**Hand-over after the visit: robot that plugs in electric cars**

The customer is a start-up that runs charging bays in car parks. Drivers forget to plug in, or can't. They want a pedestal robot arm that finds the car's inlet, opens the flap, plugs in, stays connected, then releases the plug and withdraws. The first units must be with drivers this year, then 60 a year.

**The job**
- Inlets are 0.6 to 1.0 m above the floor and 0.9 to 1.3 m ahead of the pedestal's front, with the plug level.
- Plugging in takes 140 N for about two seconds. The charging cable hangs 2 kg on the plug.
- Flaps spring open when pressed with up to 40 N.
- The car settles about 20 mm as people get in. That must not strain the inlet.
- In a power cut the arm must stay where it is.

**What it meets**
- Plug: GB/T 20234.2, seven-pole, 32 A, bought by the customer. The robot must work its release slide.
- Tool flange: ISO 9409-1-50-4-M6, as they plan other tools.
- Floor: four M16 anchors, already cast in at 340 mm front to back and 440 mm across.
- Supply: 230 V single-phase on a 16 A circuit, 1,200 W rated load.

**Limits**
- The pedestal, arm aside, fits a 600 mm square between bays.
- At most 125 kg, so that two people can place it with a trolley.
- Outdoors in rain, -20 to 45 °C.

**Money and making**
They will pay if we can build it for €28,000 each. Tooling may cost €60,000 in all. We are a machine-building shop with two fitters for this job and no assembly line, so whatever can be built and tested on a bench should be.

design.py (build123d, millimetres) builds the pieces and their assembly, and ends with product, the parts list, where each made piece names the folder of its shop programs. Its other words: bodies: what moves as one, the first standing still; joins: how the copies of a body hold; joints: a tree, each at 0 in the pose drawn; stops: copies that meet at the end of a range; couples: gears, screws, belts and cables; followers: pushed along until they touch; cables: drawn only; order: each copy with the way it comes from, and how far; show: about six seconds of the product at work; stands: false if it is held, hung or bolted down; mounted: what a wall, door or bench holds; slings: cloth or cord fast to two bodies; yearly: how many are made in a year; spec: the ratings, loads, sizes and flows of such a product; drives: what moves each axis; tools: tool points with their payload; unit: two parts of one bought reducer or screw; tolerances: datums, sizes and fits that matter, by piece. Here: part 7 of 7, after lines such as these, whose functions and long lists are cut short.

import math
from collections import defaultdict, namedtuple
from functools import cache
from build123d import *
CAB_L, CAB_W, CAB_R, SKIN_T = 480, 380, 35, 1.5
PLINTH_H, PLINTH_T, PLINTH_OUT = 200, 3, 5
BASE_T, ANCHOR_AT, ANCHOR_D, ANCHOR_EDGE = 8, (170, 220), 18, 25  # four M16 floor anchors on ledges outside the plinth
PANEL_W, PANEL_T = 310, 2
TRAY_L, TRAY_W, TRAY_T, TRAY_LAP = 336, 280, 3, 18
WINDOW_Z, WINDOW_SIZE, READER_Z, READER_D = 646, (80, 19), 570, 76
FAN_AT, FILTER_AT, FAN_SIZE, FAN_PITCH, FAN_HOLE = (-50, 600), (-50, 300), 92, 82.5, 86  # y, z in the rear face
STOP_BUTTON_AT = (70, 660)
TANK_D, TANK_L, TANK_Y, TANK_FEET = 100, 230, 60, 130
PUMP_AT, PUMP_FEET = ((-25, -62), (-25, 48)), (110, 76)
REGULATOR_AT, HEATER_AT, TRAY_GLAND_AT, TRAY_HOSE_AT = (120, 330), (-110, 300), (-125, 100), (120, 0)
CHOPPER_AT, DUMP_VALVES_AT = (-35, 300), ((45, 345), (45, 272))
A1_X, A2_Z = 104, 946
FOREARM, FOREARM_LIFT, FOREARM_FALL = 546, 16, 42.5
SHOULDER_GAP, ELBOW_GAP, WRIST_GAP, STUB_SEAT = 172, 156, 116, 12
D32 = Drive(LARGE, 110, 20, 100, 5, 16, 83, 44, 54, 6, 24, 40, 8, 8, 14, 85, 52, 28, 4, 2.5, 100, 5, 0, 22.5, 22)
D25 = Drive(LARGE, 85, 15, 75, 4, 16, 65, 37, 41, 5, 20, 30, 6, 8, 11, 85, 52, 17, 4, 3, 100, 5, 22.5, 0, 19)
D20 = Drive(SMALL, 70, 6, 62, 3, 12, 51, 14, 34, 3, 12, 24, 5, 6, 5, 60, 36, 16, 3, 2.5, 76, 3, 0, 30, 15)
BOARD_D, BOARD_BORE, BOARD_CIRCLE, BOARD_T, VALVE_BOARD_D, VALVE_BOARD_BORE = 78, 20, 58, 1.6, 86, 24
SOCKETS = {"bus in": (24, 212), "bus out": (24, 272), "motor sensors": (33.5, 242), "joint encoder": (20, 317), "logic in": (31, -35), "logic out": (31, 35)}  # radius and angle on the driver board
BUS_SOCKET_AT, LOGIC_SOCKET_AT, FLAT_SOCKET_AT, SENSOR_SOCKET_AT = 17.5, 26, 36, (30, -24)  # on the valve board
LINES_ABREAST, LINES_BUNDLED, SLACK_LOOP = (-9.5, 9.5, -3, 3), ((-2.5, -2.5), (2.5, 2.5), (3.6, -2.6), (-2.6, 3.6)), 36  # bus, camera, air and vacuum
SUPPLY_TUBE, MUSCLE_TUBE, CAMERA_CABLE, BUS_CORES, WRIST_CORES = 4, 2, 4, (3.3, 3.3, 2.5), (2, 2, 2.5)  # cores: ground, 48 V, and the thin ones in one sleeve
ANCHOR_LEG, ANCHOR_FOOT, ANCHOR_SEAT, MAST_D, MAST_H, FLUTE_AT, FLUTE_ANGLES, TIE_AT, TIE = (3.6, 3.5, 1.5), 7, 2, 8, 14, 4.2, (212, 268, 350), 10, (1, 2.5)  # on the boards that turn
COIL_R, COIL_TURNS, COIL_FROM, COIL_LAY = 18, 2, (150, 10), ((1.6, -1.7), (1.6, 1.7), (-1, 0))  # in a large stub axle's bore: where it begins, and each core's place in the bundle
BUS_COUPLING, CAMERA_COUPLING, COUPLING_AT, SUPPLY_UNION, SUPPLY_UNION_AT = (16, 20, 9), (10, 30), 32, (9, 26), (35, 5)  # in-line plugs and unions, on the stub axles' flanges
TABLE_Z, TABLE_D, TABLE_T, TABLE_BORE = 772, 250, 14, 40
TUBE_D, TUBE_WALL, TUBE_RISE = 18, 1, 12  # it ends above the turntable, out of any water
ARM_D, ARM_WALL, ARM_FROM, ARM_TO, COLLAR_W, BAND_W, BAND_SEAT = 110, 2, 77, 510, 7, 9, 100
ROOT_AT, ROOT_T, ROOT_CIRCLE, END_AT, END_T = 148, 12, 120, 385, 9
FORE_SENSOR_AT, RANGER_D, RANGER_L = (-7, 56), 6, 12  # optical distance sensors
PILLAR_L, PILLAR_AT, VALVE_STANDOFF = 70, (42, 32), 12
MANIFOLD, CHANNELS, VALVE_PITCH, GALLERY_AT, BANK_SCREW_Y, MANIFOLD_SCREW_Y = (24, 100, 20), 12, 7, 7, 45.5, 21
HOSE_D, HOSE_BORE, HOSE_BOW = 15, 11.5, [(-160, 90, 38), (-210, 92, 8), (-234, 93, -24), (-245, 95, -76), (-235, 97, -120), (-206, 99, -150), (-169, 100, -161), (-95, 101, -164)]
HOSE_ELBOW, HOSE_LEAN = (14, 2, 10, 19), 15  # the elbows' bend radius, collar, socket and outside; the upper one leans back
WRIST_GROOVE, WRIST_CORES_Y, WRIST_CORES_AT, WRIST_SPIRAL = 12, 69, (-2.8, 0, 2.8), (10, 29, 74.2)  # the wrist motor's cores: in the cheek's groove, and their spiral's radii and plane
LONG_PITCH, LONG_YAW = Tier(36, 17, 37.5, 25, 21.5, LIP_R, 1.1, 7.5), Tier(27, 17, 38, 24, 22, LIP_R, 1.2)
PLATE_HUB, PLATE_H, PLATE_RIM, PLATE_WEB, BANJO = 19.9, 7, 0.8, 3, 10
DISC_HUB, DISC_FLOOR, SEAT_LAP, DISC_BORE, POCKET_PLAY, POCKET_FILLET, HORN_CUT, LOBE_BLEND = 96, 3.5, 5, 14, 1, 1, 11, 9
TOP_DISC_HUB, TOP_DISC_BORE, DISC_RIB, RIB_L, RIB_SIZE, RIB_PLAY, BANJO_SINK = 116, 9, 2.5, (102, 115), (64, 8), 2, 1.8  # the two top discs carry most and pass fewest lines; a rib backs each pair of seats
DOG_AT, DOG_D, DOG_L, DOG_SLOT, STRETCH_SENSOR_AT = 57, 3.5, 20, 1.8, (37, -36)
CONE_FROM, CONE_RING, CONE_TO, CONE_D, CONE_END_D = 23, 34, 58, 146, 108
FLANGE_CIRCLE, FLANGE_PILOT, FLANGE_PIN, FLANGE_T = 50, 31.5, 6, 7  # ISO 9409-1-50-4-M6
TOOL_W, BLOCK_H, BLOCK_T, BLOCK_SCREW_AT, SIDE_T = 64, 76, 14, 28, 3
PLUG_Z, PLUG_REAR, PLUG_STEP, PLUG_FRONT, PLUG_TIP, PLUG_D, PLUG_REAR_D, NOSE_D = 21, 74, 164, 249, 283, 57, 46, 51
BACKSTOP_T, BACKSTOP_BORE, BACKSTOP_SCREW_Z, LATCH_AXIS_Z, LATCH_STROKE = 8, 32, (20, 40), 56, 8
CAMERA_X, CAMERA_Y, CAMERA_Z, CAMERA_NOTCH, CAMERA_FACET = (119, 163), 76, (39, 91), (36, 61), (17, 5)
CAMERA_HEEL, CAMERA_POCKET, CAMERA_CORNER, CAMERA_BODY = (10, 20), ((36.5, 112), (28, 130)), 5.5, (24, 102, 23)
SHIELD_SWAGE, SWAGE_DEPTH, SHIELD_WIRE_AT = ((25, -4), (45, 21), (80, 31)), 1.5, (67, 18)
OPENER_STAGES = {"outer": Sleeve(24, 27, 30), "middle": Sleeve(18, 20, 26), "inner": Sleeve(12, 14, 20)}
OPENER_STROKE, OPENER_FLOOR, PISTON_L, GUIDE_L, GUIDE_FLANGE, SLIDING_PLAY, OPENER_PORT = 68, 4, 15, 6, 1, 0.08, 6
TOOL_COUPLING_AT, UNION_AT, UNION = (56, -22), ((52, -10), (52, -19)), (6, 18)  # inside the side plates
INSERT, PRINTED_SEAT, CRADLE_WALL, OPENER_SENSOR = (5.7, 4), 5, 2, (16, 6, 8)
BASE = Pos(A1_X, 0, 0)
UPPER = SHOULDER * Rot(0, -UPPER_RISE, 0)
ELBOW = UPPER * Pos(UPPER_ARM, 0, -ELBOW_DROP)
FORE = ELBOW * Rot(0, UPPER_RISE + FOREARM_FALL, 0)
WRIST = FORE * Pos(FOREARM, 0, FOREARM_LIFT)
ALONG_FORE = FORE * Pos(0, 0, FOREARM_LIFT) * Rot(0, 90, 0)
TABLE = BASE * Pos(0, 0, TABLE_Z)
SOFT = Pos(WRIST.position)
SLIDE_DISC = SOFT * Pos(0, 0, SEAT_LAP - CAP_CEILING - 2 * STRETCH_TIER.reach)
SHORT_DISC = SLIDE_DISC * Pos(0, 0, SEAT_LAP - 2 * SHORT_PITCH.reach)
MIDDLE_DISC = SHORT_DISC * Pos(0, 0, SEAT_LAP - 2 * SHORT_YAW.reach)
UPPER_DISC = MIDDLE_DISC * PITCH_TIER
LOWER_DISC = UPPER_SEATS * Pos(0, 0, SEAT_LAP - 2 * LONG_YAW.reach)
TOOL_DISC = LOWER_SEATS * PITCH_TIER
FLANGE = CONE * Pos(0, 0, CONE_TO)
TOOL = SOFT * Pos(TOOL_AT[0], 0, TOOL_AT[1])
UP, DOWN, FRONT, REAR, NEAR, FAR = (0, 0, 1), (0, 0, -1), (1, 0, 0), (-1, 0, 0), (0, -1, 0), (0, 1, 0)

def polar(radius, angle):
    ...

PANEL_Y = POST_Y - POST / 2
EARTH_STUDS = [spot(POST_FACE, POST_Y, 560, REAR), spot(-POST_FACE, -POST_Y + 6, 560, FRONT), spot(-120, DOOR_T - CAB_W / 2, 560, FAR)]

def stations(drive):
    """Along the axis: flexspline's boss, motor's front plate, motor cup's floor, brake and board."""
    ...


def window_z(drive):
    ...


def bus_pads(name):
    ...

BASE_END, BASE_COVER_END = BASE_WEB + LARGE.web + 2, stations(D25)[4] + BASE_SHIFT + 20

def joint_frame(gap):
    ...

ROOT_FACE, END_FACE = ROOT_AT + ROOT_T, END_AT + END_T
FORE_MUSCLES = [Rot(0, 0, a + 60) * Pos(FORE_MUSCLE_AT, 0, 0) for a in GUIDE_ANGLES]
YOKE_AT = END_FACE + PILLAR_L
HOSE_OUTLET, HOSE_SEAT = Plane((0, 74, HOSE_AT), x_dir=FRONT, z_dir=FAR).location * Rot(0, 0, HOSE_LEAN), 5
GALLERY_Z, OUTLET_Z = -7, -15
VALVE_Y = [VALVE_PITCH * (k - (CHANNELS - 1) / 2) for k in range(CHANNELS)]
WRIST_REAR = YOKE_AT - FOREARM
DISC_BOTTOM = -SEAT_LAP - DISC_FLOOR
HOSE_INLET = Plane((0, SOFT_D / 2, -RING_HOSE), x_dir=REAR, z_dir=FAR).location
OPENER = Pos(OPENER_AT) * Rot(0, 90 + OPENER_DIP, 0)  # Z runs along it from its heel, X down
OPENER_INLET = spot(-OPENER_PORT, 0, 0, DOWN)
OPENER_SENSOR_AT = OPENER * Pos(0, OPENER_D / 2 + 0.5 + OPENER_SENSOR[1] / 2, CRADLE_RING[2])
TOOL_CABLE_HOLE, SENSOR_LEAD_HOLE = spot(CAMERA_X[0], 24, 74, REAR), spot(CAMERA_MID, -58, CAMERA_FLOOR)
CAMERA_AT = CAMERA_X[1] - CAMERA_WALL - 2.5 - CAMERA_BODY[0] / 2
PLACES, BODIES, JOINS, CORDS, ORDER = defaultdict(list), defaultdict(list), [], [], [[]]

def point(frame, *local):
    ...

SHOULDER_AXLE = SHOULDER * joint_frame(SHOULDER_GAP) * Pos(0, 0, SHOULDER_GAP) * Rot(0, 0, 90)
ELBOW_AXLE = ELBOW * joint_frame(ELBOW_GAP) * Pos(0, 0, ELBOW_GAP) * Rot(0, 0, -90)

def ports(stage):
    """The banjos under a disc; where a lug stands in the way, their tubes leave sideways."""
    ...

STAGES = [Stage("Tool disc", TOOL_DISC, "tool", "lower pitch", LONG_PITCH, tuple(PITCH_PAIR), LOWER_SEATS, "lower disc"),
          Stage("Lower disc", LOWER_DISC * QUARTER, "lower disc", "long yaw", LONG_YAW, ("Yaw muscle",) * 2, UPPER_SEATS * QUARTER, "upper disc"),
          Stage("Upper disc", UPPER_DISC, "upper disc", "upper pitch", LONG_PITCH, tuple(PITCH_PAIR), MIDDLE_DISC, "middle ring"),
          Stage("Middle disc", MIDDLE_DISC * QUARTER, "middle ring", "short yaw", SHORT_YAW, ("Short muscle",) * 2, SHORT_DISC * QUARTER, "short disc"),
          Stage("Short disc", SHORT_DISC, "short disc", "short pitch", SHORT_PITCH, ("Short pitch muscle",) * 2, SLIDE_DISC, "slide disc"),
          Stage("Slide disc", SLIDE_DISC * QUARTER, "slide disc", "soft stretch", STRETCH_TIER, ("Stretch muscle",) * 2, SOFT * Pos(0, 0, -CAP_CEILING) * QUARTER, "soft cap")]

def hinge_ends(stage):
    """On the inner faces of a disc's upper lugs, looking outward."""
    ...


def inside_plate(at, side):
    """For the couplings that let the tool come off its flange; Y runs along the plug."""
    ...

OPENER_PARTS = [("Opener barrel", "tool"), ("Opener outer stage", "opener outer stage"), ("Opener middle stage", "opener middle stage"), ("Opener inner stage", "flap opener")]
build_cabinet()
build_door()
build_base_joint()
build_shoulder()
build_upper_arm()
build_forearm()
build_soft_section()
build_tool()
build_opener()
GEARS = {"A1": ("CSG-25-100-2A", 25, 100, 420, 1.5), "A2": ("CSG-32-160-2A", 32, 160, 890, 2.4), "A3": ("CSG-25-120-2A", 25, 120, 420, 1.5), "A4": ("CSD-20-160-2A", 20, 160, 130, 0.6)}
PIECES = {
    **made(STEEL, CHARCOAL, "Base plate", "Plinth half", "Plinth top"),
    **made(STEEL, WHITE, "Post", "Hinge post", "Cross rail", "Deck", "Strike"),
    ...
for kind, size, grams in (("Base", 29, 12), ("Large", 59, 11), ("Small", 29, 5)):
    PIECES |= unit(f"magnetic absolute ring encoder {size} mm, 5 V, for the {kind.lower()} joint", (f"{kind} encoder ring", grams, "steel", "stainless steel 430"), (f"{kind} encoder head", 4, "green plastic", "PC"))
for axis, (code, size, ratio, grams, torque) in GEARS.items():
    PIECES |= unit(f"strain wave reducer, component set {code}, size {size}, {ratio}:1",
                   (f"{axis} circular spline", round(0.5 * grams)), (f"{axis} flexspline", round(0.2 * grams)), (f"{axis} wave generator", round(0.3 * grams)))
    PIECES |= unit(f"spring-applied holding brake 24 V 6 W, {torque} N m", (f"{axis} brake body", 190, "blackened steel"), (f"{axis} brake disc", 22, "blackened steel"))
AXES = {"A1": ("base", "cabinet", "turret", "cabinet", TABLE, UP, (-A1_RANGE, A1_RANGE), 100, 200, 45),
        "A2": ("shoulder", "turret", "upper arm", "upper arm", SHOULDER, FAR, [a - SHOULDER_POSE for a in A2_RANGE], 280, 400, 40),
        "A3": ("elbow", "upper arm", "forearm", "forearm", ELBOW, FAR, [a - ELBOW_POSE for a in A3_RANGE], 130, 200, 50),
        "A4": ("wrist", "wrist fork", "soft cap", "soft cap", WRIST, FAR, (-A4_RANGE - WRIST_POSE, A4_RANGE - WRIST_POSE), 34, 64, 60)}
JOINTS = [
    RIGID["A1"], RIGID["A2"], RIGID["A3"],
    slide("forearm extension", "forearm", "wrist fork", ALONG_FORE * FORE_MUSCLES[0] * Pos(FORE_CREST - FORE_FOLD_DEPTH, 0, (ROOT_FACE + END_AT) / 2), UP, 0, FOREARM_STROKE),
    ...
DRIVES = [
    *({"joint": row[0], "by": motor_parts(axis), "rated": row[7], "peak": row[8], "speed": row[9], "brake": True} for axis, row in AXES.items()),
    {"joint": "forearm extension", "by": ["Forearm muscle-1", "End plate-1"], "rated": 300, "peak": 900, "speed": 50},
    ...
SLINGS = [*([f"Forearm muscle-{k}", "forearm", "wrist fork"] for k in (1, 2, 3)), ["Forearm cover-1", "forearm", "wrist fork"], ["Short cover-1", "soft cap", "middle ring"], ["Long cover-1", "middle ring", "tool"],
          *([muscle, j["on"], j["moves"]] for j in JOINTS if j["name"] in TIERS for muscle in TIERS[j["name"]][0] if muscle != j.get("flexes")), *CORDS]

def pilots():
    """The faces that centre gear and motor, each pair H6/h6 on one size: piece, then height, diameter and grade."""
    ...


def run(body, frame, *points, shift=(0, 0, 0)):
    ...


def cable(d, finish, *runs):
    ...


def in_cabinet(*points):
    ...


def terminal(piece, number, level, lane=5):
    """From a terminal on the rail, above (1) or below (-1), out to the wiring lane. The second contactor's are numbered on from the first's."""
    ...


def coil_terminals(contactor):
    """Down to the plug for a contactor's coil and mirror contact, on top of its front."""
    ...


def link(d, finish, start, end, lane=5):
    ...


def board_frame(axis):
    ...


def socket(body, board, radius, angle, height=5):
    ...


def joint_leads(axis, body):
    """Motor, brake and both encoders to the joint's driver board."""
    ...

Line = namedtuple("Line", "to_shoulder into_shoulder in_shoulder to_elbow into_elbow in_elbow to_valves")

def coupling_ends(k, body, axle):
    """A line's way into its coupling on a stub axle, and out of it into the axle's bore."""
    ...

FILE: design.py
def arm_line(k):
    """One of the four lines through the arm, in its lengths: to the shoulder's stub axle and into it, through the barrel, to the elbow's axle and into it, through that barrel, and on to the valves."""
    flat, (u, v) = LINES_ABREAST[k], LINES_BUNDLED[k]
    shoulder, elbow = UPPER * joint_frame(SHOULDER_GAP), FORE * joint_frame(ELBOW_GAP)

    def past_board(body, at, drive, gap, lift):
        board = stations(drive)[4]
        return (run(body, at, (10, 0, gap - 14), (28, 0, board + 7.5), (43, 0, board + 3), shift=(0, flat, 0))
                + run(body, at, (50, 0, board - 12), shift=(0, flat * 0.8, 0)) + run(body, at, (51, -lift, window_z(drive) + 5), (68, -lift, window_z(drive)), shift=(0, v, u)))

    to_shoulder = (run("cabinet", TABLE, (0, 0, -BASE_COVER_END - 25), (0, 0, -BASE_COVER_END), (0, 0, -100), shift=(u, v, 0)) + run("turret", TABLE, (0, 0, -30), (0, 0, TABLE_T + TUBE_RISE), shift=(u, v, 0))
                   + run("turret", BASE, (0, 22, 824), (0, 70, 826), (0, 101, 842), (0, 110, 866), shift=(-flat, 0, 0)))
    to_elbow = (run("upper arm", UPPER, (110, 8, 0), (300, 0, 0), (ARM_TO - 20, 0, 0), (ARM_TO + 20, 0, 0), shift=(0, v, u))
                + run("upper arm", ELBOW, (-86, 8, 52), (-70, 36, 56), (-68, 74, 56), (-65, 90, 56), shift=(flat * 0.2, 0, flat)))
    (up, into_shoulder), (on, into_elbow) = coupling_ends(k, "turret", SHOULDER_AXLE), coupling_ends(k, "upper arm", ELBOW_AXLE)
    to_shoulder += up
    to_elbow += run("upper arm", ELBOW, *[[(-50, 98, 46)], [(-48, 95, 72), (-10, 95, 70), (20, 97, 50)], [(-48, 97, 57), (-22, 99, 70)], [(-48, 99, 64), (-16, 99, 76)]][k]) + on
    loop = [(*polar(SLACK_LOOP, a), 112 + a / 30 + flat) for a in range(60, 361, 60)]  # gives the forearm's stroke
    to_valves = (run("forearm", ALONG_FORE, (0, 8, 84), shift=(u, v, 0)) + run("forearm", ALONG_FORE, *loop) + run("forearm", ALONG_FORE, (0, 0, ROOT_AT + 4), (0, 0, 260), shift=(u, v, 0))
                 + run("wrist fork", ALONG_FORE, (0, 0, END_AT), (0, 0, END_FACE + VALVE_STANDOFF + 4), shift=(u, v, 0)))
    return Line(to_shoulder, into_shoulder, past_board("upper arm", shoulder, D32, SHOULDER_GAP, 0), to_elbow, into_elbow, past_board("forearm", elbow, D25, ELBOW_GAP, FOREARM_LIFT), to_valves)


def in_fork(*points, shift=(0, 0, 0)):
    return run("wrist fork", ALONG_FORE, *points, shift=shift)


def barb(k):
    return in_fork((0, VALVE_Y[k], YOKE_AT - 24), (0, VALVE_Y[k], YOKE_AT - 32))


def in_hose(k):
    """Eleven tubes and the sensors' lead (11) lie round the camera's cable (-1)."""
    return (*polar(4.2, 360 * k / CHANNELS), 0) if k >= 0 else (0, 0, 0)


def to_outlet(k):
    """The lines lie still in the fork, in a bow that lets the far shell be lifted off."""
    return in_fork((-14, 22, 421), (-21, 40, 425), shift=(in_hose(k)[0], 0, -in_hose(k)[1])) + run("wrist fork", ALONG_FORE * HOSE_OUTLET, (0, 0, -16), (0, 0, 0), shift=in_hose(k))


def through_elbow(body, at):
    """From an elbow's thread round its bend."""
    bend, collar, socket_l, _ = HOSE_ELBOW
    across, up = polar(bend, 135)
    return run(body, at, (bend + across, 0, collar + up), (bend + 1, 0, collar + bend), (bend + socket_l + 4, 0, collar + bend))


def down_the_spine(k, last):
    """From the hose's inlet to the middle of the spine, and up or down through the discs' bores as far as the last one."""
    side, level = (-1, 1)[k % 2], DISC_BOTTOM - 4 - MUSCLE_TUBE * (k // 2 % 6)
    entry = run("middle ring", SOFT * HOSE_INLET, (0, 0, 0), (0, 0, -9), shift=in_hose(k)) + run("middle ring", MIDDLE_DISC, (side * 6, 66, level), (side * 16, 46, level), (side * 11, 30, level), (side * 9, 18, level), (side * 3, 5, level))
    mouths = [(0, 0, DISC_BOTTOM - DISC_RIB - 2), (0, 0, DISC_FLOOR + DISC_RIB + 1)]
    chain, mouths = (SPINE[2::-1], mouths) if last <= 2 else (SPINE[3:], mouths[::-1])
    return entry + [stop for body, disc in chain[:chain.index(SPINE[last]) + 1]
                    for stop in run(body, disc, *mouths, shift=(1.5 * side, 0, 0) if (body, disc) in SPINE[:2] else in_hose(k))]


def muscle_tube(k, number, side):
    stage, feed = STAGES[-1 - number], down_the_spine(k, number)
    under = run(*SPINE[number], (0, 0, DISC_BOTTOM - DISC_RIB - BANJO / 2), shift=in_hose(k))
    return cable(MUSCLE_TUBE, "blue plastic", feed[:-2] if number <= 2 else feed + under, run(stage.body, stage.at * ports(stage)[side], (-18, 0, BANJO / 2), (-4, 0, BANJO / 2)))


def sensor_lead(number):
    """A branch of the sensors' lead, to the sensor that stands on this disc."""
    stage = STAGES[-1 - number]
    feed = down_the_spine(CHANNELS - 1, number)
    if not stage.tier.lug_at:
        return cable(2, "grey rubber", feed, run(stage.body, stage.at, (0, -4, 9), (12, -15, 8), (STRETCH_SENSOR_AT[0] - 2, STRETCH_SENSOR_AT[1] + 2, 8)))
    return cable(2, "grey rubber", feed if number <= 2 else feed[:-2], run(stage.body, hinge_ends(stage)[0], (0, 0, -13), (0, 0, -3.5)))


def to_tool(k):
    return down_the_spine(k, 5) + run("tool", FLANGE, (0, 0, -8), (0, 0, BLOCK_T), shift=in_hose(k))


def coupled(at, side, size):
    """The way into a coupling inside a side plate, and out of it."""
    place = inside_plate(at, side) * Pos(0, 0, size[0] / 2 + 1)
    return [run("tool", place, *((0, end * (size[1] / 2 + out), 0) for out in outs)) for end, outs in ((-1, (8, 0)), (1, (0, 6)))]


JOINT_DRIVES = {"A1": D25, "A2": D32, "A3": D25, "A4": D20}
WINDING_LEADS = {D32: 3.3, D25: 2.4, D20: 2}  # 2.5, 1.5 and 0.75 mm2
MOTOR_BODIES = ("cabinet", "upper arm", "forearm", "soft cap")
CORE_FINISHES = ("black rubber", "red rubber", "violet rubber")
FIXED_BUS_ENDS = list(zip(("A1", "A2", "A3"), MOTOR_BODIES, ("in", "out", "out")))
SPINE = [(stage.body, disc) for stage, disc in zip(STAGES[::-1], (SLIDE_DISC, SHORT_DISC, MIDDLE_DISC, UPPER_DISC, LOWER_DISC, TOOL_DISC))]
POWER, CAMERA, AIR, VACUUM = map(arm_line, range(4))
HOSE = (through_elbow("wrist fork", ALONG_FORE * HOSE_OUTLET) + run("wrist fork", SOFT, *HOSE_BOW[:3])
        + run("middle ring", SOFT, *HOSE_BOW[3:]) + through_elbow("middle ring", SOFT * HOSE_INLET)[::-1])
VALVE_BOARD_AT = PLACES["Valve board"][0]
TOOL_CAMERA, TOOL_TUBES = coupled(TOOL_COUPLING_AT, 1, CAMERA_COUPLING), [coupled(at, -1, UNION) for at in UNION_AT]
GALLERY_MOUTHS = [(side * GALLERY_AT, MANIFOLD[1] / 2 + 5, YOKE_AT + GALLERY_Z - 4) for side in (-1, 1)]
MAINS = [(-90, 0, 0), (-100, 0, 100), (*TRAY_GLAND_AT, 180), (*TRAY_GLAND_AT, 230), (-150, 60, 330), (-160, 10, 500), (-140, 10, 570)]
TANK_PORTS = [[(x, y, BASE_T + TANK_D + 20) for x in (40, 70)] for y in (TANK_Y, -TANK_Y)]
PUMP_PORTS = [(x + 90, y, PLINTH_H + TRAY_T + 104) for x, y in PUMP_AT]


def up_from_tank(port, k):
    x, y, z = port
    return in_cabinet(port, (x, y, z + 14), (x + 30, y / 2, z + 36)) + run("cabinet", Pos(*TRAY_HOSE_AT, PLINTH_H), (0, 0, -8), (0, 0, 25), shift=(*polar(5, 90 * k + 45), 0))


def from_board(axis, body, name):
    """Where a bus cable's sheath ends, over its two pads."""
    return run(body, board_frame(axis), (*polar(*SOCKETS[name]), BOARD_T + 6))


def bus_out(axis, body):
    """The bus cable that leaves a board, round the lead anchor's foot."""
    return from_board(axis, body, "bus out") + run(body, board_frame(axis), (5, -33, 7), (20, -35, 7), (36, -23, 7))


def bus_cores(axis, body, way):
    """The 48 V cores are soldered to their pads."""
    name = f"bus {way}"
    return [cable(3.3, finish, from_board(axis, body, name), run(body, board_frame(axis) * at, (0, 0, 3.5), (0, 0, 0))) for finish, at in zip(("black rubber", "red rubber"), bus_pads(name))]


def branch(axis, body, way):
    """The six thin cores leave the bus cable's sheath for a plug of their own."""
    (r0, a0), (r1, a1) = SOCKETS[f"bus {way}"], SOCKETS[f"logic {way}"]
    bow = [(*polar(r0 + (r1 - r0) * share ** 0.5, a0 + (a1 + 360 - a0) * share), BOARD_T + 6.5) for share in (0, 0.25, 0.5, 0.75, 0.95)]
    return cable(2.5, "violet rubber", run(body, board_frame(axis), *bow, (*polar(r1, a1), BOARD_T + 2)))


def from_anchor(axis, body, k):
    """One of the three cores, from the top of the mast, under the tie, to its pad or plug."""
    board, (radius, angle) = board_frame(axis) * Pos(0, 0, BOARD_T), SOCKETS["logic in"]
    mast = run(body, board, *((*polar(FLUTE_AT, FLUTE_ANGLES[k]), z) for z in (MAST_H, TIE_AT - 2)))
    if k == 2:
        return mast + run(body, board, (*polar(9, angle + 20), 3), (*polar(17, angle + 20), 3), (*polar(25, angle + 10), 6), (*polar(radius, angle), 4))
    return mast + run(body, board_frame(axis) * bus_pads("bus in")[k], (-14, 2 - k, 3), (-4, 0, 3), (0, 0, 0))


def coiled_core(axis, body, lead_in, axle, k):
    """From the coupling, the cores wind loose down the axle's bore. The joint's whole range opens or closes the coil by a tenth."""
    (first, top), (out, lift), fork = COIL_FROM, COIL_LAY[k], lead_in[0][0]
    end = (axle.inverse() * board_frame(axis) * Pos(*polar(COIL_R, FLUTE_ANGLES[1] + 40), BOARD_T + MAST_H + 3)).position
    sweep, steps = 360 * COIL_TURNS + (first - math.degrees(math.atan2(end.Y, end.X)) + 180) % 360 - 180, 6 * COIL_TURNS
    coil = [(*polar(COIL_R + out, first - sweep * n / steps), top + lift + (end.Z - top) * n / steps) for n in range(steps + 1)]
    return lead_in + run(fork, axle, *coil[:steps // 2]) + run(body, axle, *coil[steps // 2:]) + from_anchor(axis, body, k)

def to_wrist(k):
    """Through the grip in the far cheek, then flat under the cover in a spiral of a turn and a half, which takes the wrist's range."""
    (inner, outer, y), shift = WRIST_SPIRAL, WRIST_CORES_AT[k]
    spiral = [(x, y, z) for x, z in (polar(outer + shift + (inner - outer) * n / 9, 135 - 60 * n) for n in range(10))]
    over_mast = run("soft cap", board_frame("A4"), (*polar(FLUTE_AT, FLUTE_ANGLES[k]), BOARD_T + 2 * MAST_H))
    return (in_fork((21, 12, 427), (20, 42, 428), (12, 60, 444), shift=(shift, 0, 0)) + run("wrist fork", WRIST, *((x, WRIST_CORES_Y, shift) for x in (WRIST_REAR, WRIST_REAR + 10, -52)), (-38, y - 1, 4 + shift), *spiral[:7])
            + run("soft cap", WRIST, *spiral[7:]) + over_mast + from_anchor("A4", "soft cap", k))


def panel_device(at, x, z, depth):
    return in_cabinet((at[0] + x, PANEL_Y - PANEL_T - depth, at[1] + z))


def dump_port(k, side):
    return panel_device(DUMP_VALVES_AT[k], side * 18, 0, 17) + panel_device(DUMP_VALVES_AT[k], side * 32, 0, 22)


def supply_lengths(k):
    """The air (0) or vacuum (1) tube, parted at the unions on the shoulder's and the elbow's axles."""
    line, (x, y, z) = (AIR, VACUUM)[k], GALLERY_MOUTHS[k]
    return [dump_port(k, -1) + in_cabinet((10, 90, 345), (60, 10, 385), (A1_X + 10, 0, 480)) + line.to_shoulder, line.into_shoulder + line.in_shoulder + line.to_elbow,
            line.into_elbow + line.in_elbow + line.to_valves + in_fork((x, 14, 428), (x, 30, 436), (x, y, z - 12), (x, y, z))]


# Rails
#   230 V 16 A: the site's mains through isolator and breaker to the surge protector, both supplies and the heater; its earth core to the terminal block, and on to the studs on frame and door.
#   48 V 20 A, 30 A for 4 s: drive supply, through the drive fuse and the first poles of two contactors in series to the terminal block, which feeds the brake chopper, the A1 board and the arm (2 x 2.5 mm2).
#     The wrist's 2 x 0.75 mm2 leave the valve board through an 8 A fuse.
#     The computer enables the supply only once both have closed, so they close dead, and its soft start charges the boards' capacitors.
#   24 V 10 A: control supply to the fuse module, which has four ways.
#     6 A, through both second poles and the computer's relay outputs, to compressor and vacuum pump. 3 A to the computer with its fan and sensors.
#     2 A, "safe 24 V", through both third poles and up the arm: all brakes, all gate supplies and all valve coils. 1 A to the safety relay, and up the arm for the boards' logic.
#     Safe 24 V (two cores), logic 24 V, ground and the CAN pair are 6 x 0.14 mm2 in the bus cable.
#   5 V 0.5 A and 3.3 V 0.2 A: made from the logic 24 V on each board; 12 V for the gates, from the safe 24 V alone.
# Loads and inputs
#   Motors A1 to A4: 9.5, 17, 9.5 and 4 A; the drives' peak torques take 17, 23, 14 and 4 A. The 25 A bridge on the joint's driver board, by three orange leads.
#   Brakes, 24 V 0.25 A: a switch on the driver board, by the red lead. Motor and joint encoders, 5 V: the driver board, by the grey leads.
#   24 valves, 24 V 21 mA each, and 12 pressure sensors: the valve board, by flat cables.
#   Five hinge sensors and two distance sensors, 5 V: the valve board's sensor bus, by the grey lead through the hose. So each air axis is set by its position.
#   Camera and the tool's two position sensors: the computer, by one line, which carries 24 V with its Ethernet, and has couplings at shoulder, elbow and tool.
#   Fan: a relay output of the computer. Presence sensor and card reader: its serial ports.
#   Stop button: the safety relay, which drops each contactor by a contact of its own and both dump valves by the third, and tells the computer. Either contactor alone cuts motors,
#     gates and brakes; both mirror contacts lie in the relay's reset loop. The chopper takes what the motors give back, the pumps stop and the two supply tubes are emptied.
#     All 24 valves shut, at a stop as in a power cut, so each muscle keeps its air and its place. For service the vent valves are pressed by hand.
#   Release button: while it is held, two contacts in series bridge the third poles, so that a brake can be lifted with the 48 V and the air off. Its third contact lies in the reset loop.
# Air
#   Compressor, reservoir and regulator give 7 bar, vacuum pump and reservoir -0.8 bar; each passes its dump valve and climbs the arm to its gallery in the manifold.
#   Spent air leaves the return gallery by the exhaust valve and the fork's vent, so the vacuum line takes only what is left.
#   Twelve channels: forearm, stretch, two for the short pitch, three for the two yaw tiers, three for the two long pitch tiers, latch and flap opener.
#   Two tiers that share the muscles of one side each have the other side to themselves, so each is set by its own pressure.
CABLES = [
    cable(10, "black rubber", in_cabinet(*MAINS), terminal("Isolator", 0, -1)[::-1]),
    link(5, "brown rubber", ("Isolator", 0, 1), ("Breaker", 0, 1), 50),
    link(5, "brown rubber", ("Breaker", 1, 1), ("Surge protector", 0, 1), 50),
    link(6, "brown rubber", ("Breaker", 0, -1), ("Drive supply", 0, 1)),
    link(5, "brown rubber", ("Breaker", 1, -1), ("Control supply", 0, 1)),
    link(6, "red rubber", ("Drive supply", 5, 1), ("Drive fuse", 0, -1), -4),
    link(5, "red rubber", ("Drive fuse", 0, 1), ("Contactor", 0, 1), 44),
    link(5, "red rubber", ("Contactor", 0, -1), ("Contactor", 3, -1), 50),
    link(5, "red rubber", ("Contactor", 3, 1), ("Terminal block", 0, 1), 44),
    *(link(4, "blue rubber", ("Fuse module", 0, 1), ("Contactor", pole, -1), 6 * pole) for pole in (1, 2)),
    *(link(4, "blue rubber", ("Contactor", pole, 1), ("Contactor", pole + 3, 1), 46 + 6 * pole) for pole in (1, 2)),
    link(4, "blue rubber", ("Contactor", 4, -1), ("Computer", 2, 1), 14),
    link(4, "blue rubber", ("Contactor", 5, -1), ("Terminal block", 0, -1), 58),
    link(3, "grey rubber", ("Computer", 0, 1), ("Drive supply", 6, 1), -12),
    link(3, "grey rubber", ("Safety relay", 0, -1), ("Release button", 0, 1), -28),
    link(3, "blue rubber", ("Fuse module", 0, -1), ("Release button", 0, -1), 40),
    link(3, "blue rubber", ("Release button", 0, 1), ("Terminal block", 1, -1), 44),
    link(3, "grey rubber", ("Safety relay", 0, -1), ("Computer", 0, 1), -20),
    cable(5, "red rubber", terminal("Terminal block", 1, -1, 0), in_cabinet((40, -14, 500), (10, 0, 390), (CHOPPER_AT[0], 110, 378)), panel_device(CHOPPER_AT, 0, 66, 20), panel_device(CHOPPER_AT, 0, 55, 20)),
    *(cable(3, "blue rubber", terminal("Safety relay", 0, -1), in_cabinet((0, -26, 500), (20, 10, 392), (at[0] - 26, 105, 388)), panel_device(at, -24, 32, 38), panel_device(at, -11, 26, 22)) for at in DUMP_VALVES_AT),
    link(4, "blue rubber", ("Control supply", 1, -1), ("Fuse module", 0, -1), 14),
    link(3, "blue rubber", ("Fuse module", 0, 1), ("Terminal block", 0, -1), 30),
    link(4, "blue rubber", ("Fuse module", 0, -1), ("Computer", 0, -1), 22),
    link(3, "blue rubber", ("Fuse module", 0, 1), ("Safety relay", 0, -1), -12),
    *(cable(3, "blue rubber", terminal("Safety relay", 0, 1, 36), coil_terminals(at)) for at in PLACES["Contactor"]),
    link(4, "violet rubber", ("Computer", 2, 1), ("Terminal block", 1, -1), 30),
    cable(5, "brown rubber", terminal("Drive supply", 0, -1), in_cabinet((-130, 5, 385), (-118, 70, 365), (HEATER_AT[0], 148, 362), (HEATER_AT[0], 150, 345))),
    cable(4, "yellow rubber", run("cabinet", Pos(7.3, 0, 0), *MAINS[:6]), in_cabinet((-120, -5, 600), (-60, 20, 672), (30, 85, 672)), terminal("Terminal block", 2, 1, 70)[::-1]),
    cable(4, "yellow rubber", terminal("Terminal block", 3, 1, 70), in_cabinet((150, 90, 610), (166, 140, 562), (168, 166, 560)), run("cabinet", EARTH_STUDS[0], (0, 0, 8))),
    cable(4, "yellow rubber", run("cabinet", EARTH_STUDS[1], (0, 0, 8), (0, 0, 24)), in_cabinet((-140, -140, 530)), run("door", EARTH_STUDS[2], (0, 0, 24), (0, 0, 8))),
    cable(4, "yellow rubber", terminal("Safety relay", 0, 1), in_cabinet((-70, 10, 680), (-160, STOP_BUTTON_AT[0], STOP_BUTTON_AT[1]), (42 - CAB_L / 2, *STOP_BUTTON_AT))),
    *(cable(2, finish, terminal("Computer", 1, -1), run("cabinet", Pos(0, apart, 0), (0, -20, 420), (-150, -50, 500), (-205, -50, 560), (26.5 - CAB_L / 2, *FAN_AT))) for finish, apart in (("red rubber", -2), ("black rubber", 2))),
    *(cable(4, "blue rubber", terminal("Computer", 2, -1), in_cabinet((x + 120, y, 340), (x + 110, y, 275), (x + 75, y, PLINTH_H + TRAY_T + 50))) for x, y in PUMP_AT),
    *(cable(3, "grey rubber", terminal("Computer", 0, 1), in_cabinet((120, -25, 535), (185, -20, z - 25), (CAB_L / 2 - SKIN_T - depth - 7, 0, z))) for z, depth in ((WINDOW_Z, 14), (READER_Z, 10))),

    cable(7, "black rubber", terminal("Terminal block", 2, -1, 40), run("cabinet", TABLE, (0, -10, -BASE_COVER_END - 45), (0, -40, -BASE_COVER_END - 14), (0, -40, -BASE_COVER_END + 3)), from_board("A1", "cabinet", "bus in")),
    cable(7, "black rubber", terminal("Terminal block", 3, -1, 20), in_cabinet((A1_X, 8, 572)), POWER.to_shoulder),
    *(cable(BUS_CORES[k], finish, coiled_core("A2", "upper arm", POWER.into_shoulder, SHOULDER_AXLE, k)) for k, finish in enumerate(CORE_FINISHES)),
    cable(7, "black rubber", bus_out("A2", "upper arm"), POWER.in_shoulder[2:], POWER.to_elbow),
    *(cable(BUS_CORES[k], finish, coiled_core("A3", "forearm", POWER.into_elbow, ELBOW_AXLE, k)) for k, finish in enumerate(CORE_FINISHES)),
    cable(7, "black rubber", bus_out("A3", "forearm"), POWER.in_elbow[2:], POWER.to_valves, run("wrist fork", VALVE_BOARD_AT, (-6, 0, 22), (-BUS_SOCKET_AT, 0, 20), (-BUS_SOCKET_AT, 0, 11))),
    cable(2.5, "violet rubber", run("wrist fork", VALVE_BOARD_AT, (-BUS_SOCKET_AT, 0, 18)), socket("wrist fork", VALVE_BOARD_AT, LOGIC_SOCKET_AT, 180)[::-1]),
    *(cable(WRIST_CORES[k], CORE_FINISHES[k], socket("wrist fork", VALVE_BOARD_AT * Pos(0, y, 0), radius, 0, 16), to_wrist(k)) for k, (radius, y) in enumerate(((BUS_SOCKET_AT, -2.5), (BUS_SOCKET_AT, 2.5), (LOGIC_SOCKET_AT, 0)))),
    *(core for end in FIXED_BUS_ENDS for core in bus_cores(*end)),
    *(lead for axis, body in zip(JOINT_DRIVES, MOTOR_BODIES) for lead in joint_leads(axis, body)),
    *(cable(1.5, "grey plastic", socket("wrist fork", VALVE_BOARD_AT * Pos(0, y, 0), FLAT_SOCKET_AT, 90 - 90 * side), in_fork((side * 44, y, 414), (side * 44, y, YOKE_AT - 34), (side * 27, y, YOKE_AT - 31))) for side in (-1, 1) for y in (-3, 3)),
    *(branch(*end) for end in FIXED_BUS_ENDS),
    cable(CAMERA_CABLE, "black rubber", terminal("Computer", 1, 1), in_cabinet((A1_X - 15, 0, 560)), CAMERA.to_shoulder),
    cable(CAMERA_CABLE, "black rubber", CAMERA.into_shoulder, CAMERA.in_shoulder, CAMERA.to_elbow),
    cable(CAMERA_CABLE, "black rubber", CAMERA.into_elbow, CAMERA.in_elbow, CAMERA.to_valves, to_outlet(-1), HOSE, to_tool(-1), TOOL_CAMERA[0]),
    cable(CAMERA_CABLE, "black rubber", TOOL_CAMERA[1], run("tool", TOOL, (86, 18, -5), (58, 20, 4), (48, 22, 42), (56, 34, 53), (74, 37, 54), (96, 30, 60), (110, 24, 73), (CAMERA_X[0] + 3, 24, 74), (CAMERA_AT - CAMERA_BODY[0] / 2, 24, 74))),
    cable(2, "grey rubber", run("wrist fork", VALVE_BOARD_AT, (*SENSOR_SOCKET_AT, BOARD_T), (*SENSOR_SOCKET_AT, BOARD_T + 5), (16, -16, 12), (-4, -8, 14)), to_outlet(CHANNELS - 1)),
    cable(2, "grey rubber", run("wrist fork", VALVE_BOARD_AT, (*SENSOR_SOCKET_AT, BOARD_T + 4), (44, -12, 5), (48, 8, -2), (26, 46, -4), (*FORE_SENSOR_AT, -3), (*FORE_SENSOR_AT, RANGER_L - END_T - VALVE_STANDOFF))),
    *map(sensor_lead, range(len(STAGES))),

    *(cable(6, colour, in_cabinet(pump, (pump[0] + 25, pump[1], pump[2]), (TRAY_HOSE_AT[0], pump[1] / 2, 275)), up_from_tank(ports[0], k)[::-1]) for k, (colour, pump, ports) in enumerate(zip(("blue plastic", "yellow plastic"), PUMP_PORTS, TANK_PORTS))),
    cable(6, "blue plastic", up_from_tank(TANK_PORTS[0][1], 2), in_cabinet((150, 60, 290), (165, 125, 320), (REGULATOR_AT[0] + 18, PANEL_Y - 27, REGULATOR_AT[1]))),
    cable(6, "blue plastic", in_cabinet((REGULATOR_AT[0] - 18, PANEL_Y - 27, REGULATOR_AT[1])), dump_port(0, 1)[::-1]),
    cable(6, "yellow plastic", up_from_tank(TANK_PORTS[1][1], 3), in_cabinet((110, 70, 250)), dump_port(1, 1)[::-1]),
    *(cable(SUPPLY_TUBE, colour, length) for k, colour in enumerate(("blue plastic", "yellow plastic")) for length in supply_lengths(k)),
    *(cable(MUSCLE_TUBE, "blue plastic", barb(CHANNELS // 2), in_fork((-6, 7, 418), (-6, 7, END_FACE + 9)), run("wrist fork", ALONG_FORE * m, (-18, 0, END_FACE + BANJO / 2), (-4, 0, END_FACE + BANJO / 2))) for m in FORE_MUSCLES),
    *(cable(MUSCLE_TUBE, "blue plastic", barb(k + (k >= CHANNELS // 2)), to_outlet(k)) for k in range(CHANNELS - 1)),
    cable(HOSE_D, "#3a3b3c rubber", HOSE[1:-1]),
    *(muscle_tube(k, number, side) for number, channels in enumerate(((0, 0), (1, 2), (3, 4), (5, 6), (3, 7), (5, 8))) for side, k in enumerate(channels)),
    *(cable(MUSCLE_TUBE, "light grey plastic", to_tool(k), union[0]) for k, union in zip((9, 10), TOOL_TUBES)),
    cable(MUSCLE_TUBE, "light grey plastic", TOOL_TUBES[0][1], run("tool", TOOL, (60, -20, -2), (44, -12, 24), (46, -16, 44), (PLUG_REAR - BACKSTOP_T - 20, -8, LATCH_AXIS_Z))),
    cable(MUSCLE_TUBE, "light grey plastic", TOOL_TUBES[1][1], run("tool", TOOL, (64, -18, -10), (52, -18, 10), (54, -20, 44), (60, -34, 53), (68, -62, 45), (74, -90, 43), (73, -98, 34), (68, -99, 22),
          (SHIELD_WIRE_AT[0], -92, SHIELD_WIRE_AT[1]), (58, -84, 20), (14, -80, 24), (-2, -76, 18)), run("tool", TOOL * OPENER * OPENER_INLET, (0, 0, 11), (0, 0, 4))),
    cable(2, "light grey plastic", run("tool", TOOL * OPENER_SENSOR_AT, (0, 0, OPENER_SENSOR[0]), (0, 0, OPENER_SENSOR[0] + 6)), run("tool", TOOL, (127, -42, -25), (138, -28, -14), (139, -28, 8), (140, -28, 31), (141, -34, 37), (141, -44, 38)),
          run("tool", TOOL * SENSOR_LEAD_HOLE, (0, 0, -12), (0, 0, 5), (1, 2, 11), (3, 7, 12))),
]


def opener(stroke):
    return {body: stroke for _, body in OPENER_PARTS[1:]}


product = {
    "name": "Pedestal EV charging robot arm with pneumatic soft wrist",
    "yearly": 60,
    "pieces": PIECES,
    "bodies": dict(BODIES),
    "joins": JOINS,
    "joints": JOINTS,
    "couples": [{"follows": f"{row[0]} rotor", "drive": row[0], "ratio": GEARS[axis][2] * (-1 if axis == "A1" else 1), "between": [f"{axis} wave generator-1", f"{axis} flexspline-1"], "unit": True} for axis, row in AXES.items()],
    "followers": [{"joint": "plug release", "between": ["Plug release-1", "Latch pusher-1"], "toward": -1}],
    "stops": [{"joint": body, "at": OPENER_STROKE, "between": [f"{piece}-1", f"Opener {stage} bush-1"]} for stage, (piece, body) in zip(OPENER_STAGES, OPENER_PARTS[1:])],
    "slings": SLINGS,
    "drives": DRIVES,
    "tools": [{"on": "Charging plug-1", "at": point(TOOL, PLUG_TIP, 0, PLUG_Z), "payload_kg": 2}],
    "cables": CABLES,
    # The pairs under together have their dowel holes or bush seats reamed through both pieces at assembly.
    "tolerances": {**{piece: {"features": [{"at": [0, 0, z], "d": d, "size": grade} for z, d, grade in faces]} for piece, faces in pilots()},
                   **{piece: {"datums": [[BLOCK_SCREW_AT + 4, 0, z], [FLANGE_PILOT / 2, 0, z - 2]], "features": [{"at": [FLANGE_CIRCLE / 2, 0, z + inward], "d": FLANGE_PIN, "size": "H7", "position": 0.02}]}
                      for piece, z, inward in (("Tool cone", CONE_TO, -4), ("Tool block", 0, 4))},
                   "together": [["Output flange size 32", "Near shoulder cheek"], ["Wrist barrel", "Soft cap"], ["Tool cone", "Tool block"],
                                ["Arm tube", "Arm collar"], ["Arm tube", "Elbow collar"], ["Large rear cap", "Shoulder barrel"], ["Large rear cap", "Elbow barrel"],
                                *([middle, f"{side} {joint} cheek"] for middle, joint in (("Turntable", "shoulder"), ("Elbow yoke", "elbow"), ("Wrist yoke", "wrist")) for side in ("Near", "Far"))]},
    "order": ORDER[0],
    "stands": False,
    "mounted": ["Base plate-1"],
    "show": [{"move": {"base": -45, "shoulder": -45, "elbow": 35, "wrist": 10, "short pitch": -5, "upper pitch": -4, "lower pitch": -18}, "seconds": 1.3},
             {"move": {"base": 15, "shoulder": -15, "elbow": 10, "wrist": 5, "short pitch": 0, "upper pitch": 0, "lower pitch": 0, "long yaw": -10, "short yaw": -5, **opener(OPENER_STROKE)}, "seconds": 1.3},
             {"move": {"base": 0, "shoulder": 0, "elbow": 0, "wrist": 0, "long yaw": 0, "short yaw": 0, **opener(0), "short pitch": -5, "soft stretch": 16, "upper pitch": 2, "lower pitch": 6}, "seconds": 1.1},
             {"move": {"shoulder": 12, "elbow": -32, "wrist": 20, "forearm extension": 100, "short pitch": 0, "soft stretch": 0, "upper pitch": 0, "lower pitch": 0}, "seconds": 1.3},
             {"move": {"latch pusher": 8}, "seconds": 0.3},
             {"move": {"shoulder": 0, "elbow": 0, "wrist": 0, "forearm extension": 0, "latch pusher": 0}, "seconds": 1.2}],
    "spec": {"grams": 110000,
             "volts": 230, "watts": 1200, "hot": {"Heater-1": 70}, "celsius": [-20, 45],
             "loads": [{"on": "Charging plug-1", "newtons": 140, "way": list(REAR), "at": point(TOOL, PLUG_TIP, 0, PLUG_Z)}],  # plugging in
             "flows": [{"of": "air", "bar": 7, "in": point(TOOL_DISC * ports(STAGES[0])[0], -9, 0, BANJO / 2), "out": point(TOOL_DISC, -LONG_PITCH.lever, 0, 6), "bore": 1.2}]},
}
